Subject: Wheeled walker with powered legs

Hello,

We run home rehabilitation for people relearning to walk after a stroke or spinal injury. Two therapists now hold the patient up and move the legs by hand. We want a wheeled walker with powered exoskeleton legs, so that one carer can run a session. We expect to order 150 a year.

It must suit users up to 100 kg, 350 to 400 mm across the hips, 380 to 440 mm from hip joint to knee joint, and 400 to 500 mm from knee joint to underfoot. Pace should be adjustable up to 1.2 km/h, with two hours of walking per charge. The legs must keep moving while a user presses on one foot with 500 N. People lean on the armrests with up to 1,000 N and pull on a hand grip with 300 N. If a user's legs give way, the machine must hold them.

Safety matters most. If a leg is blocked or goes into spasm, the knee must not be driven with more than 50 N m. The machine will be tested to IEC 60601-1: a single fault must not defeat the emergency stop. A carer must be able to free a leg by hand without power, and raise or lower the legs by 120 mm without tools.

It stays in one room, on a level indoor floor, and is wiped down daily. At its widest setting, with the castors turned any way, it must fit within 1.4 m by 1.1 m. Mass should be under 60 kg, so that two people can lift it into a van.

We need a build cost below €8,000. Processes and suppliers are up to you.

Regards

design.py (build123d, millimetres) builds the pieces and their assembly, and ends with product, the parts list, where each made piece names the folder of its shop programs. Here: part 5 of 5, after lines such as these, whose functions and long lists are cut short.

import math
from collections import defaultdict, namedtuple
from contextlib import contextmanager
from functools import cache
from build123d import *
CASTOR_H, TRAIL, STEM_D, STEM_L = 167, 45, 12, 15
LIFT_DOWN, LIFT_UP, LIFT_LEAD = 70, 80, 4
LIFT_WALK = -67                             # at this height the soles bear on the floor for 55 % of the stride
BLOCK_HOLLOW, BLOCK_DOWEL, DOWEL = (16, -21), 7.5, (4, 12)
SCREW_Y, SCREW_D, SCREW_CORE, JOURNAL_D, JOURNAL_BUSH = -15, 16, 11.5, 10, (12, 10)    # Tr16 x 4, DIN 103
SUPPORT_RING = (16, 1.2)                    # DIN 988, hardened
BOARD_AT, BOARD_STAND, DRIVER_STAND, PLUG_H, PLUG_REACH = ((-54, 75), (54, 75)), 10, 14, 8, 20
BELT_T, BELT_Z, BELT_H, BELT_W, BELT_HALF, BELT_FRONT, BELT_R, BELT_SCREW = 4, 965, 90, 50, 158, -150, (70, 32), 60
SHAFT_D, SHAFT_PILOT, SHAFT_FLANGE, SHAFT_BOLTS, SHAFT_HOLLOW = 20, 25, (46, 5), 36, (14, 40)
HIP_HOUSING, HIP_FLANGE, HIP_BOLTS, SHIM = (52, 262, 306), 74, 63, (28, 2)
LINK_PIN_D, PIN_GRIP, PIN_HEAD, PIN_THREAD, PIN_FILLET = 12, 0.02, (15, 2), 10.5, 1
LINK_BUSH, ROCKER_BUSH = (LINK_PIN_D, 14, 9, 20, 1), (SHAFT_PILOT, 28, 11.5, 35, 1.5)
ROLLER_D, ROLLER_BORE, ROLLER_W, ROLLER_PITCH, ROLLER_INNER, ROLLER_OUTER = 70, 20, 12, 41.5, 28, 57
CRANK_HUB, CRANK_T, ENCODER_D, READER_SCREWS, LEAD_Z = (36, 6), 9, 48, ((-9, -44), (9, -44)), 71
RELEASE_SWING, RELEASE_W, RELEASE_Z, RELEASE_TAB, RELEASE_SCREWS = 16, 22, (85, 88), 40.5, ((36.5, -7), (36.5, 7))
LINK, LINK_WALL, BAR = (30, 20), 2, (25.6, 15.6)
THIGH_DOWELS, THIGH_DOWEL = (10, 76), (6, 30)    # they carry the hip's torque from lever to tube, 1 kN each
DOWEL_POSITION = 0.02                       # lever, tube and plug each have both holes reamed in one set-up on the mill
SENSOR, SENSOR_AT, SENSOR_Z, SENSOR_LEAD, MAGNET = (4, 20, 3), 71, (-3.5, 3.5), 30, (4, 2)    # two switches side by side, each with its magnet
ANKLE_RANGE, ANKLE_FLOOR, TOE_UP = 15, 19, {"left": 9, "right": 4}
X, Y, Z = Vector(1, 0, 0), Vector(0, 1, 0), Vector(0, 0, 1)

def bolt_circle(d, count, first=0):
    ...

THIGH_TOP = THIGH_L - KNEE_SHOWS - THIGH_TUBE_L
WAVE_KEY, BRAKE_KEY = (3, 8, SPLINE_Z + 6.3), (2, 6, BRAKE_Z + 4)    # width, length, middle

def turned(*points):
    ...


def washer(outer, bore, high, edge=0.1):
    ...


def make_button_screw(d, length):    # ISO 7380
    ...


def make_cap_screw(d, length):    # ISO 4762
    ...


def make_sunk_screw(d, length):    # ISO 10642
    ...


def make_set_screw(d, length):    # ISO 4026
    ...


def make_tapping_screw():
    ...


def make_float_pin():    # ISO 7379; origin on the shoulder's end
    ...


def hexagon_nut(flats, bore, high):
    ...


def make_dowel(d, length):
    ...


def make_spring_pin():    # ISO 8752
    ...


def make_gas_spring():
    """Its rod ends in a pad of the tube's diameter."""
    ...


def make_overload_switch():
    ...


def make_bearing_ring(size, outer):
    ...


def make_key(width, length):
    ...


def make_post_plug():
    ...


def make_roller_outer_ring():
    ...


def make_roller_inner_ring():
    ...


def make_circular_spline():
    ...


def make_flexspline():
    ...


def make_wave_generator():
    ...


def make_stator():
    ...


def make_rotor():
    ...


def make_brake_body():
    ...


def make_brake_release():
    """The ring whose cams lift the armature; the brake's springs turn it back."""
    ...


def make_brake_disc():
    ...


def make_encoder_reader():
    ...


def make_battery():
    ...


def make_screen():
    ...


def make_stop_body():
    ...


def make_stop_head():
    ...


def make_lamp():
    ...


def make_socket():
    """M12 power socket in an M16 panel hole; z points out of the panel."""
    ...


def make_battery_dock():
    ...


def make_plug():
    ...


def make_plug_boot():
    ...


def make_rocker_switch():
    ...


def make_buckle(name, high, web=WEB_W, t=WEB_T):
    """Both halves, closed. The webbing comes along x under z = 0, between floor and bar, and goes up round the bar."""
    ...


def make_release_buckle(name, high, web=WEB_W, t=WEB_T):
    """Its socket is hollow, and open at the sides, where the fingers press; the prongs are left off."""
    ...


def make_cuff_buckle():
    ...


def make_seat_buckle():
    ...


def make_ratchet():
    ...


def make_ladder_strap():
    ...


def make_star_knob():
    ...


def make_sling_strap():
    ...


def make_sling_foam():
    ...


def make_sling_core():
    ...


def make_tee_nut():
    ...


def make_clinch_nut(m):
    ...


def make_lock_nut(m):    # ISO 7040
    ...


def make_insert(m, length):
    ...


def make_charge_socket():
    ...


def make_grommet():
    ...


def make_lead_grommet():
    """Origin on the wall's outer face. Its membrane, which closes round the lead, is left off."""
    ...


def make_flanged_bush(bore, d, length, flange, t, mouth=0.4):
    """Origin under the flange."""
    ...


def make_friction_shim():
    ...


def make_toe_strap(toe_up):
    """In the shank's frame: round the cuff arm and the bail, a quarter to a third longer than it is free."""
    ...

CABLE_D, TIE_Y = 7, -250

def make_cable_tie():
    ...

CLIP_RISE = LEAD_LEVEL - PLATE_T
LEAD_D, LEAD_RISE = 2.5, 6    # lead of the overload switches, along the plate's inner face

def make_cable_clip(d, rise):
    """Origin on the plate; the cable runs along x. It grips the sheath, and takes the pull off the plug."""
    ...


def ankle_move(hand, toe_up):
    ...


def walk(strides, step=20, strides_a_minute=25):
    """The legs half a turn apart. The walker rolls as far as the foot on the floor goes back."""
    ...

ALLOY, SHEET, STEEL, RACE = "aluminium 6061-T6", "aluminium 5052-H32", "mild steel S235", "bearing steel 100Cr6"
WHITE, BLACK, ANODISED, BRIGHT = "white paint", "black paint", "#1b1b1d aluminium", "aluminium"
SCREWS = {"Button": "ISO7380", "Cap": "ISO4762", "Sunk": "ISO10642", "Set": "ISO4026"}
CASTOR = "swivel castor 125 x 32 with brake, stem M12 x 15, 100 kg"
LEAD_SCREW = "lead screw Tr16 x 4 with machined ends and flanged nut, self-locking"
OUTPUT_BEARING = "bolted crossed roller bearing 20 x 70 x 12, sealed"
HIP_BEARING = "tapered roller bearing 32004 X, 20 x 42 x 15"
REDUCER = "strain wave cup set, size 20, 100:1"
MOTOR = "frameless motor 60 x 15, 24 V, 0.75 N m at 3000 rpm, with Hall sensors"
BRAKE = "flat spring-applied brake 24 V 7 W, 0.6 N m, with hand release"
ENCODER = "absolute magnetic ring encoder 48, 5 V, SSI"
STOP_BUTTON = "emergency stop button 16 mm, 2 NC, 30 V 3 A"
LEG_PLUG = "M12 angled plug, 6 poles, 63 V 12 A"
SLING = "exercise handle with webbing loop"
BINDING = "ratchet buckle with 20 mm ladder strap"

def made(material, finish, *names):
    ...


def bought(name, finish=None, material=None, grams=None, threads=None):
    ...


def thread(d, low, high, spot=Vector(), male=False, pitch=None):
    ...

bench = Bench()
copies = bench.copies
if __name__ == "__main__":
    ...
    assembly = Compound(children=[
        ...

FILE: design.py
        *copies("Link bush", make_flanged_bush(*LINK_BUSH, PIN_FILLET)),  # Link bush
        *copies("Rocker bush", make_flanged_bush(*ROCKER_BUSH)),  # Rocker bush
        *copies("Friction shim", make_friction_shim()),  # Friction shim
        *copies("Toe strap left", make_toe_strap(TOE_UP["left"])),  # Toe strap left
        *copies("Toe strap right", make_toe_strap(TOE_UP["right"])),  # Toe strap right
        *copies("Output bearing outer", make_roller_outer_ring()),  # Output bearing outer
        *copies("Output bearing inner", make_roller_inner_ring()),  # Output bearing inner
        *copies("Circular spline", make_circular_spline()),  # Circular spline
        *copies("Flexspline", make_flexspline()),  # Flexspline
        *copies("Wave generator", make_wave_generator()),  # Wave generator
        *copies("Motor stator", make_stator()),  # Motor stator
        *copies("Motor rotor", make_rotor()),  # Motor rotor
        *copies("Brake body", make_brake_body()),  # Brake body
        *copies("Brake disc", make_brake_disc()),  # Brake disc
        *copies("Brake release", make_brake_release()),  # Brake release
        *copies("Gas spring", make_gas_spring()),  # Gas spring
        *copies("Cross pin", make_spring_pin()),  # Cross pin
        *copies("Overload switch", make_overload_switch()),  # Overload switch
        *copies("Magnet", turned((0, 0), (MAGNET[0], 0), MAGNET, (0, MAGNET[1]))),  # Magnet
        *copies("Encoder ring", washer(ENCODER_D, CRANK_HUB[0] + 0.05, 5)),  # Encoder ring
        *copies("Encoder reader", make_encoder_reader()),  # Encoder reader
        *copies("Wave key", make_key(*WAVE_KEY[:2])),  # Wave key
        *copies("Brake key", make_key(*BRAKE_KEY[:2])),  # Brake key
        *copies("Bearing 32004 inner", make_bearing_ring("32004", False)),  # Bearing 32004 inner
        *copies("Bearing 32004 outer", make_bearing_ring("32004", True)),  # Bearing 32004 outer
        *copies("Bearing 6801 inner", make_bearing_ring("6801", False)),  # Bearing 6801 inner
        *copies("Bearing 6801 outer", make_bearing_ring("6801", True)),  # Bearing 6801 outer
        *copies("Shim", washer(SHIM[0], SHAFT_D + 0.1, SHIM[1])),  # Shim
        *copies("Dowel", make_dowel(*DOWEL)),  # Dowel
        *copies("Thigh dowel", make_dowel(*THIGH_DOWEL)),  # Thigh dowel
        *copies("Support ring", washer(SUPPORT_RING[0], JOURNAL_D + 0.05, SUPPORT_RING[1])),  # Support ring
        *copies("Float pin", make_float_pin()),  # Float pin
        *copies("Battery", make_battery()),  # Battery
        *copies("Battery dock", make_battery_dock()),  # Battery dock
        *copies("Touch screen", make_screen()),  # Touch screen
        *copies("Stop button", make_stop_body()),  # Stop button
        *copies("Stop button head", make_stop_head()),  # Stop button head
        *copies("Lamp", make_lamp()),  # Lamp
        *copies("Main switch", make_rocker_switch()),  # Main switch
        *copies("Charge socket", make_charge_socket()),  # Charge socket
        *copies("Leg socket", make_socket()),  # Leg socket
        *copies("Leg plug", make_plug()),  # Leg plug
        *copies("Plug boot", make_plug_boot()),  # Plug boot
        *copies("Panel nut M16", hexagon_nut(19, 16, 4)),  # Panel nut M16
        *copies("Panel nut M8", hexagon_nut(11, 8, 2)),  # Panel nut M8
        *copies("Grommet", make_grommet()),  # Grommet
        *copies("Lead grommet", make_lead_grommet()),  # Lead grommet
        *copies("Cable clip", make_cable_clip(CABLE_D, CLIP_RISE)),  # Cable clip
        *copies("Lead clip", make_cable_clip(LEAD_D, LEAD_RISE)),  # Lead clip
        *copies("Post plug", make_post_plug()),  # Post plug
        *copies("Cable tie", make_cable_tie()),  # Cable tie
        *copies("Star knob", make_star_knob()),  # Star knob
        *copies("Belt buckle", make_release_buckle("belt", 14, BELT_W, BELT_T)),  # Belt buckle
        *copies("Wing buckle", make_buckle("wing", 7)),  # Wing buckle
        *copies("Harness buckle", make_release_buckle("harness", 9)),  # Harness buckle
        *copies("Seat buckle", make_seat_buckle()),  # Seat buckle
        *copies("Cuff buckle", make_cuff_buckle()),  # Cuff buckle
        *copies("Instep buckle", make_ratchet()),  # Instep buckle
        *copies("Ladder strap", make_ladder_strap()),  # Ladder strap
        *copies("Sling strap", make_sling_strap()),  # Sling strap
        *copies("Sling core", make_sling_core()),  # Sling core
        *copies("Sling foam", make_sling_foam()),  # Sling foam
        *copies("Tee nut", make_tee_nut()),  # Tee nut
        *copies("Clinch nut M4", make_clinch_nut(4)),  # Clinch nut M4
        *copies("Clinch nut M5", make_clinch_nut(5)),  # Clinch nut M5
        *copies("Lock nut M5", make_lock_nut(5)),  # Lock nut M5
        *copies("Lock nut M6", make_lock_nut(6)),  # Lock nut M6
        *copies("Insert M3", make_insert(3, 4)),  # Insert M3
        *copies("Insert M4", make_insert(4, 8)),  # Insert M4
        *copies("Standoff M3x10", washer(4.2, 3, BOARD_STAND)),  # Standoff M3x10
        *copies("Standoff M3x14", washer(4.2, 3, DRIVER_STAND)),  # Standoff M3x14
        *copies("Tapping screw", make_tapping_screw()),  # Tapping screw
        *copies("Washer M5", washer(10, 5.3, 1)),  # Washer M5
        *copies("Washer M6", washer(12, 6.4, 1.6)),  # Washer M6
        *copies("Large washer M4", washer(12, 4.3, 1)),  # Large washer M4
        *copies("Large washer M6", washer(18, 6.4, 1.6)),  # Large washer M6
        *copies("Large washer M8", washer(24, 8.4, 2)),  # Large washer M8
        *copies("Button screw M3x6", make_button_screw(3, 6)),  # Button screw M3x6
        *copies("Button screw M3x8", make_button_screw(3, 8)),  # Button screw M3x8
        *copies("Button screw M3x16", make_button_screw(3, 16)),  # Button screw M3x16
        *copies("Button screw M4x5", make_button_screw(4, 5)),  # Button screw M4x5
        *copies("Button screw M4x6", make_button_screw(4, 6)),  # Button screw M4x6
        *copies("Button screw M4x8", make_button_screw(4, 8)),  # Button screw M4x8
        *copies("Button screw M4x10", make_button_screw(4, 10)),  # Button screw M4x10
        *copies("Button screw M4x14", make_button_screw(4, 14)),  # Button screw M4x14
        *copies("Button screw M4x16", make_button_screw(4, 16)),  # Button screw M4x16
        *copies("Button screw M5x8", make_button_screw(5, 8)),  # Button screw M5x8
        *copies("Button screw M5x10", make_button_screw(5, 10)),  # Button screw M5x10
        *copies("Button screw M5x12", make_button_screw(5, 12)),  # Button screw M5x12
        *copies("Button screw M5x14", make_button_screw(5, 14)),  # Button screw M5x14
        *copies("Button screw M5x16", make_button_screw(5, 16)),  # Button screw M5x16
        *copies("Button screw M5x25", make_button_screw(5, 25)),  # Button screw M5x25
        *copies("Button screw M5x40", make_button_screw(5, 40)),  # Button screw M5x40
        *copies("Button screw M5x50", make_button_screw(5, 50)),  # Button screw M5x50
        *copies("Button screw M6x10", make_button_screw(6, 10)),  # Button screw M6x10
        *copies("Button screw M6x12", make_button_screw(6, 12)),  # Button screw M6x12
        *copies("Button screw M6x16", make_button_screw(6, 16)),  # Button screw M6x16
        *copies("Button screw M6x20", make_button_screw(6, 20)),  # Button screw M6x20
        *copies("Button screw M6x40", make_button_screw(6, 40)),  # Button screw M6x40
        *copies("Button screw M6x50", make_button_screw(6, 50)),  # Button screw M6x50
        *copies("Button screw M8x16", make_button_screw(8, 16)),  # Button screw M8x16
        *copies("Cap screw M3x8", make_cap_screw(3, 8)),  # Cap screw M3x8
        *copies("Cap screw M3x10", make_cap_screw(3, 10)),  # Cap screw M3x10
        *copies("Cap screw M3x12", make_cap_screw(3, 12)),  # Cap screw M3x12
        *copies("Cap screw M3x14", make_cap_screw(3, 14)),  # Cap screw M3x14
        *copies("Cap screw M3x55", make_cap_screw(3, 55)),  # Cap screw M3x55
        *copies("Cap screw M5x16", make_cap_screw(5, 16)),  # Cap screw M5x16
        *copies("Cap screw M6x25", make_cap_screw(6, 25)),  # Cap screw M6x25
        *copies("Sunk screw M3x8", make_sunk_screw(3, 8)),  # Sunk screw M3x8
        *copies("Set screw M5x5", make_set_screw(5, 5)),  # Set screw M5x5
        *copies("Set screw M5x6", make_set_screw(5, 6)),  # Set screw M5x6
        *copies("Set screw M5x8", make_set_screw(5, 8)),  # Set screw M5x8
        *copies("Sunk screw M3x10", make_sunk_screw(3, 10)),  # Sunk screw M3x10
        *copies("Sunk screw M6x12", make_sunk_screw(6, 12)),  # Sunk screw M6x12
        *copies("Sunk screw M6x20", make_sunk_screw(6, 20)),  # Sunk screw M6x20
    ])

    def both(joint, value):
        return {f"{hand} {joint}": value for hand in ("left", "right")}

    def dowel_holes(top, z):
        return {"general": "ISO 2768-mK", "features": [{"at": [0, -top - s, z], "size": "H7", "position": DOWEL_POSITION} for s in THIGH_DOWELS]}

    walking = walk(1.5)
    product = {
        "name": "Wheeled walker lower-limb exoskeleton",
        "yearly": 150,
        "pieces": {
            **made(ALLOY, WHITE, "Bow half left", "Bow half right", "Front sleeve", "Rear sleeve", "Rear leg", "Column", "Top rail", "Rear handle",
                   "Corner bend", "Armrest post", "Handle clamp", "Front handle left", "Front handle right", "Centre tube"),
            **made(ALLOY, WHITE, "Sleeve collar", "Castor insert", "Crossbar stub", "Lower beam", "Beam lug", "Back bracket left",
                   "Back bracket right", "Back plate"),
            **made(ALLOY, BRIGHT, "Bow bar", "Width bar", "Leg splice", "Rail splice", "Handle splice"),
            **made(ALLOY, BRIGHT, "Elbow keeper", "Cover pillar", "Upper beam", "Slide block", "Nut block", "Thrust block", "Handwheel", "Hip housing",
                   "Hip spacer", "Gear housing", "Motor housing", "Brake plate", "Brake cap"),
            **made("stainless steel 304", "polished stainless steel", "Thrust ring", "Toe bail", "Rod key"),
            **made("structural steel S355", "chrome", "Post"),
            **made("aluminium A356", WHITE, "Bow elbow", "Rear elbow left", "Rear elbow right"),
            **made("ABS", "white plastic", "Side cover left", "Side cover right", "Box shell"),
            **made(SHEET, WHITE, "Apron"),
            **made(SHEET, BLACK, "Box back", "Box bracket", "Cuff arm", "Strap anchor", "Cuff shell", "Strap clamp"),
            **made(SHEET, "red paint", "Release lever"),
            **made("plywood", "birch", "Forearm board"),
            **made("foam", "black foam", "Forearm foam left", "Forearm foam right", "Back pad", "Yoke padding", "Hip pad left", "Hip pad right",
                   "Cuff band", "Calf pad", "Seat pad", "Box gasket"),
            **made("leather", "#232326 plastic", "Forearm cover left", "Forearm cover right", "Yoke facing"),
            **made("fabric", "black fabric", "Yoke webbing", "Waist belt", "Wing strap", "Seat strap", "Chest strap", "Cuff strap", "Instep strap"),
            **made("fabric", "black fabric", "Back pad cover", "Hip pad cover left", "Hip pad cover right", "Cuff band cover", "Calf pad cover", "Seat pad cover"),    # coated, to be wiped down
            **made("rubber", "black rubber", "Sole", "Insole", "Slot flap", "Nut buffer"),
            **made("PP", "black plastic", "Heel cup"),
            **made("PA12", WHITE, "Battery door"),
            **made("PA12", "black plastic", "Slot strip left", "Slot strip right", "Driver cover left", "Driver cover right", "Bail saddle"),
            **made("ABS", "black plastic", "Hip cover left", "Hip cover right"),
            **made("acrylic", "black plastic", "Box fascia"),
            **made("FR4", "green plastic", "Power board", "Control board", "Driver board"),
            **made(ALLOY, "#c9bca6 aluminium", "Hip plate"),
            **made("aluminium 7075-T6", ANODISED, "Thigh lever", "Knee rocker", "Hip coupler", "Knee coupler", "Knee eye", "Rod eye", "Ankle eye", "Rod head"),
            **made(ALLOY, ANODISED, "Thigh tube", "Rod tube", "Shank tube"),
            **made(ALLOY, ANODISED, "Thigh plug", "Knee knuckle", "Ankle bracket", "Cuff plate", "Footplate left", "Footplate right"),
            **made("steel C45", "blackened steel", "Hip shaft", "Crank", "Rotor shaft"),
            **made("alloy steel 42CrMo4", "blackened steel", "Joint pin", "Ankle pin", "Rod pin", "Coupler pin"),
            "Castor head": bought(CASTOR, "zinc steel", STEEL, 55, threads=[thread(STEM_D, 0, STEM_L, male=True)]),
            "Castor race": bought(CASTOR, BLACK, STEEL, 65),
            "Castor fork": bought(CASTOR, BLACK, STEEL, 250),
            "Castor nut": bought(CASTOR, "zinc steel", STEEL, 12),
            "Castor hub": bought(CASTOR, "light grey plastic", "PP", 170),
            "Castor tyre": bought(CASTOR, "#6f716b plastic", "rubber", 170),
            "Front grip": bought("closed grip for 25 mm tube", "dark grey rubber", "rubber"),
            "Rear grip": bought("closed grip for 32 mm tube", "dark grey rubber", "rubber"),
            "Guide shaft": bought("hardened hollow linear shaft 16 h6, bore 10, 358 long", "bright steel", "hardened shaft steel"),
            "Guide bush": bought("wrapped composite bush 16 x 18 x 20", "bronze", "phosphor bronze"),
            "Journal bush": bought("wrapped composite bush 10 x 12 x 10", "bronze", "phosphor bronze"),
            "Lead screw": bought(LEAD_SCREW, "bright steel", "steel C45", 520),
            "Lead nut": bought(LEAD_SCREW, "bronze", "phosphor bronze"),
            "Thrust bush": bought("flanged sintered bush 10 x 16 x 10, flange 22 x 3", "bronze", "sintered bronze", 12),
            "Eye bush": bought("flanged composite bush 10 x 12 x 7, flange 18", "tin", STEEL, 3),
            "Ankle bush": bought("flanged composite bush 10 x 12 x 12, flange 18", "tin", STEEL, 4),
            "Link bush": bought("flanged composite bush 12 x 14 x 9, flange 20", "tin", STEEL, 4),
            "Rocker bush": bought("flanged composite bush 25 x 28 x 11.5, flange 35", "tin", STEEL, 15),
            "Friction shim": bought("diamond-coated friction shim 20 x 35 x 0.15", "nickel", "spring steel"),
            "Toe strap left": bought("elastic band 38 x 2 with hook-and-loop ends, closed to 320 round, left", "black fabric", "rubber"),
            "Toe strap right": bought("elastic band 38 x 2 with hook-and-loop ends, closed to 320 round, right", "black fabric", "rubber"),
            "Output bearing outer": bought(OUTPUT_BEARING, "ground steel", RACE, 205),
            "Output bearing inner": bought(OUTPUT_BEARING, "ground steel", RACE, 85, threads=[thread(3, 0, ROLLER_W, p) for p in bolt_circle(ROLLER_INNER, 6)]),
            "Circular spline": bought(REDUCER, "ground steel", "ductile iron", 130),
            "Flexspline": bought(REDUCER, "bright steel", "alloy steel 42CrMo4", 56),
            "Wave generator": bought(REDUCER, "bright steel", RACE, 84),
            "Motor stator": bought(MOTOR, "copper", "electrical steel M270-35A", 190),
            "Motor rotor": bought(MOTOR, "nickel", STEEL, 70),
            "Brake body": bought(BRAKE, "zinc steel", STEEL, 170),
            "Brake disc": bought(BRAKE, "dark grey plastic", "phenolic laminate", 15),
            "Brake release": bought(BRAKE, "zinc steel", STEEL, 20, threads=[thread(3, *RELEASE_Z, Vector(p)) for p in RELEASE_SCREWS]),
            "Gas spring": bought("gas spring 6/15, stroke 40, 400 N, plain tube end and rod pad", "black paint", STEEL, 62),
            "Cross pin": bought("slotted spring pin ISO 8752 5 x 20, heavy duty, 17.54 kN", "blackened steel", "spring steel", 1.82),
            "Overload switch": bought("Hall switch for a 4 mm slot, 5 V 5 mA, open collector, with lead", "black plastic", "PA6"),
            "Magnet": bought("MAGNET 4x2"),
            "Encoder ring": bought(ENCODER, "blackened steel", STEEL, 25),
            "Encoder reader": bought(ENCODER, "zinc", "zinc", 12),
            "Wave key": bought("parallel key DIN6885 A 3 x 3 x 8", "bright steel", "steel C45"),
            "Brake key": bought("parallel key DIN6885 A 2 x 2 x 6", "bright steel", "steel C45"),
            "Shim": bought("shim ring DIN988 20 x 28 x 2", "bright steel", "spring steel"),
            "Support ring": bought("hardened support ring DIN988 10 x 16 x 1.2", "bright steel", "spring steel"),
            "Dowel": bought("ISO2338 4x12"),
            "Thigh dowel": bought("hardened dowel pin 6 m6 x 30, steel, ISO 8734", "ground steel", RACE),
            "Float pin": bought("shoulder screw ISO7379 6 x 60, M5", "blackened steel", "alloy steel 42CrMo4", threads=[thread(5, 0, -9.5, male=True)]),
            "Battery": bought("lithium-ion pack 7S2P of 21700 cells, 25.2 V 10 Ah, with protection board and thermistor", "blue plastic", "PVC", 1100),
            "Battery dock": bought("blind-mate panel plug, 2 poles, 60 V 30 A", "black plastic", "PA6", 10, threads=[thread(16, 0, -10, male=True, pitch=1)]),
            "Touch screen": bought("4.3 inch serial touch screen, 5 V 1.5 W", "#2f6fb5 plastic", "glass", 85),
            "Stop button": bought(STOP_BUTTON, "black plastic", "PA6", 14, threads=[thread(16, 0, -9.5, male=True, pitch=1)]),
            "Stop button head": bought(STOP_BUTTON, "red plastic", "PC", 6),
            "Lamp": bought("LED light bar 5 x 18, white, 20 mA", "#dfe9ff plastic", "PC"),
            "Main switch": bought("SWITCH rocker"),
            "Charge socket": bought("JACK 5.5x2.1"),
            "Leg socket": bought("M12 panel socket, 6 poles, 63 V 12 A", "nickel", "brass C360", 22, threads=[thread(16, 0, -12, male=True, pitch=1), thread(12, 3, 12, male=True, pitch=1)]),
            "Leg plug": bought(LEG_PLUG, "nickel", "zinc", 38, threads=[thread(12, 3, 12, pitch=1)]),
            "Plug boot": bought(LEG_PLUG, "black rubber", "rubber", 5),
            "Panel nut M16": bought("panel nut M16 x 1", "nickel", "brass C360", threads=[thread(16, 0, 4, pitch=1)]),
            "Panel nut M8": bought("panel nut M8 x 1", "nickel", "brass C360", threads=[thread(8, 0, 2, pitch=1)]),
            "Grommet": bought("snap-in cable bush for a 12 mm hole in 6 mm plate", "black plastic", "PA6"),
            "Lead grommet": bought("membrane grommet for a 12 mm hole in a 2 mm wall, leads 3 to 7", "black rubber", "rubber"),
            "Cable clip": bought("push-in stand-off clamp for 7 mm cable", "black plastic", "PA6"),
            "Lead clip": bought("push-in stand-off clamp for 2.5 mm cable", "black plastic", "PA6"),
            "Post plug": bought("ribbed plug for tube 25 x 2.5", "black plastic", "PP"),
            "Cable tie": bought("cable tie 4.8 x 200", "white plastic", "PA6"),
            "Star knob": bought("star knob 32, stud M6 x 20", "black plastic", "PA6", 19, threads=[thread(6, 0, -20, male=True)]),
            "Belt buckle": bought("side release buckle for 50 mm webbing", "black plastic", "acetal (POM)", 32),
            "Wing buckle": bought("glass-filled harness adjuster for 38 mm webbing, 2 kN", "black plastic", "PA6", 14),
            "Harness buckle": bought("glass-filled harness buckle for 38 mm webbing, 2 kN", "black plastic", "PA6", 30),
            "Seat buckle": bought("bolt-on harness buckle for 38 mm webbing, steel tongue bent 45 deg, 5 kN", "blackened steel", STEEL, 75),
            "Cuff buckle": bought("short cam buckle for 38 mm webbing", "black plastic", "acetal (POM)", 12),
            "Instep buckle": bought(BINDING, "black plastic", "acetal (POM)", 14),
            "Ladder strap": bought(BINDING, "black plastic", "TPE"),
            "Sling strap": bought(SLING, "black fabric", "fabric"),
            "Sling core": bought(SLING, "green plastic", "PP"),
            "Sling foam": bought(SLING, "black foam", "foam"),
            "Tee nut": bought("tee nut M5 x 8", "zinc steel", STEEL, threads=[thread(5, 1, -8)]),
            "Clinch nut M4": bought("CLINCH M4"),
            "Clinch nut M5": bought("CLINCH M5"),
            "Lock nut M5": bought("ISO7040 M5"),
            "Lock nut M6": bought("ISO7040 M6"),
            "Insert M3": bought("INSERT M3x4"),
            "Insert M4": bought("INSERT M4x8"),
            "Standoff M3x10": bought("STANDOFF M3x10"),
            "Standoff M3x14": bought("STANDOFF M3x14"),
            "Tapping screw": bought("TAPPING 3.5x9.5"),
            "Washer M5": bought("ISO7089 M5"),
            "Washer M6": bought("ISO7089 M6"),
            "Large washer M4": bought("large washer ISO7093 M4, 12 x 1", "zinc steel", STEEL),
            "Large washer M6": bought("large washer ISO7093 M6, 18 x 1.6", "zinc steel", STEEL),
            "Large washer M8": bought("large washer ISO7093 M8, 24 x 2", "zinc steel", STEEL),
            "Bearing 32004 inner": bought(HIP_BEARING, "ground steel", RACE, 30),
            "Bearing 32004 outer": bought(HIP_BEARING, "ground steel", RACE, 67),
            **{f"Bearing 6801 {ring}": bought("BEARING 6801") for ring in ("inner", "outer")},
            # Cap screws are class 12.9, the others A2-70; all that stay in for good are set with thread locker
            **{name: bought(f"{SCREWS[name.split()[0]]} {name.split()[2]}", "blackened steel" if name.startswith("Cap") else "stainless steel")
               for name in bench.places if " screw M" in name},
        },
        "bodies": bench.bodies,
        "joins": bench.joins,
        # Set with bolts, and so no joints here: height of the frame -17.5 to +105, width 70 (340 to 410 between the hip pads), back plate 105, handles 35,
        # all in steps of 17.5; thigh and push rod 72, shank 132, in steps of 12. A push rod that is one step longer than its thigh keeps the knee 8 more bent
        "joints": bench.joints,
        "loops": bench.loops,
        "stops": bench.stops,
        "couples": bench.couples,
        "springs": bench.springs,
        "drives": bench.drives,
        "tools": bench.tools,
        "rolls": {"along": [0, -1, 0], "wheels": bench.wheels},
        # Supply
        #   Pack 25.2 V (29.4 full), 10 Ah, 25 A peak -> dock -> 15 A fuse on the power board.
        #   The charge socket reaches the pack by a 3 A fuse and a diode; while it is live it holds both relays open and ENABLE low.
        #   Drive rail 24 V, 15 A peak: through the 16 A relay, whose coil runs over the main switch and one contact of the stop button.
        #   The button's other contact carries ENABLE, which gates bridge and brake of each driver in hardware: either channel alone stops and brakes the legs.
        #   A second relay, a PTC fuse and 22 ohm, 5 W fill the rail's capacitors for half a second; with both relays open the rail is dead.
        #   Logic rail 5 V, 1 A: 2 A fuse, main switch, step-down converter on the power board -> link cable -> control board (3.3 V), touch screen and lamp.
        #   Each leg cable (2 x 1.25 mm2, CAN pair, enable) has a 10 A fuse, and feeds one driver board with 8 A peak; the two legs peak in turn.
        #   Driver board: three-phase bridge -> motor lead; 5 V and three inputs -> Hall lead; low-side switch 0.3 A -> brake lead; 5 V and SSI -> encoder lead;
        #   5 V and two inputs -> lead of the overload switches, each of which conducts while it faces its magnet. If either opens or the lead breaks, both legs stop, and this one backs off.
        "cables": bench.cables,
        "order": bench.steps,
        "show": [
            {"move": {**walking[0]["move"], **both("handwheel", 360 * LIFT_WALK / LIFT_LEAD)}, "seconds": 1.2},
            *walking[1:],
            {"move": {**both("handwheel", 360 * 30 / LIFT_LEAD), **both("float", 0), **both("spring link", 0)}, "seconds": 1.2},
            {"move": {**ankle_move("left", -3), **ankle_move("right", -6), **both("spring link", 0)}, "seconds": 0.5},
        ],
        "tolerances": {"Thigh lever": dowel_holes(THIGH_TOP, 0), "Thigh tube": dowel_holes(0, (LINK_WALL - LINK[1]) / 2), "Thigh plug": dowel_holes(0, 0)},
        "carries": [{"on": ["Forearm board-1", "Forearm board-2"], "newtons": 1000}, {"on": ["Back plate-1"], "newtons": 1000},
                    {"on": ["Seat buckle-1", "Seat buckle-2"], "newtons": 700, "way": (Y - Z).normalized()}],
        "spec": {"grams": 44000,
                 "volts": 24, "watts": 100, "run_hours": 2,    # mean draw while walking
                 "work": [{"drive": "left handwheel", "by": "hand", "out": "left lift", "travel": LIFT_DOWN + LIFT_UP, "newtons": 270}],
                 "loads": [{"on": "Footplate left-1", "newtons": 500, "way": -Z}, {"on": "Cuff shell-1", "newtons": 550, "way": -Y},
                           {"on": "Front grip-1", "newtons": 300, "way": Y}]},
    }
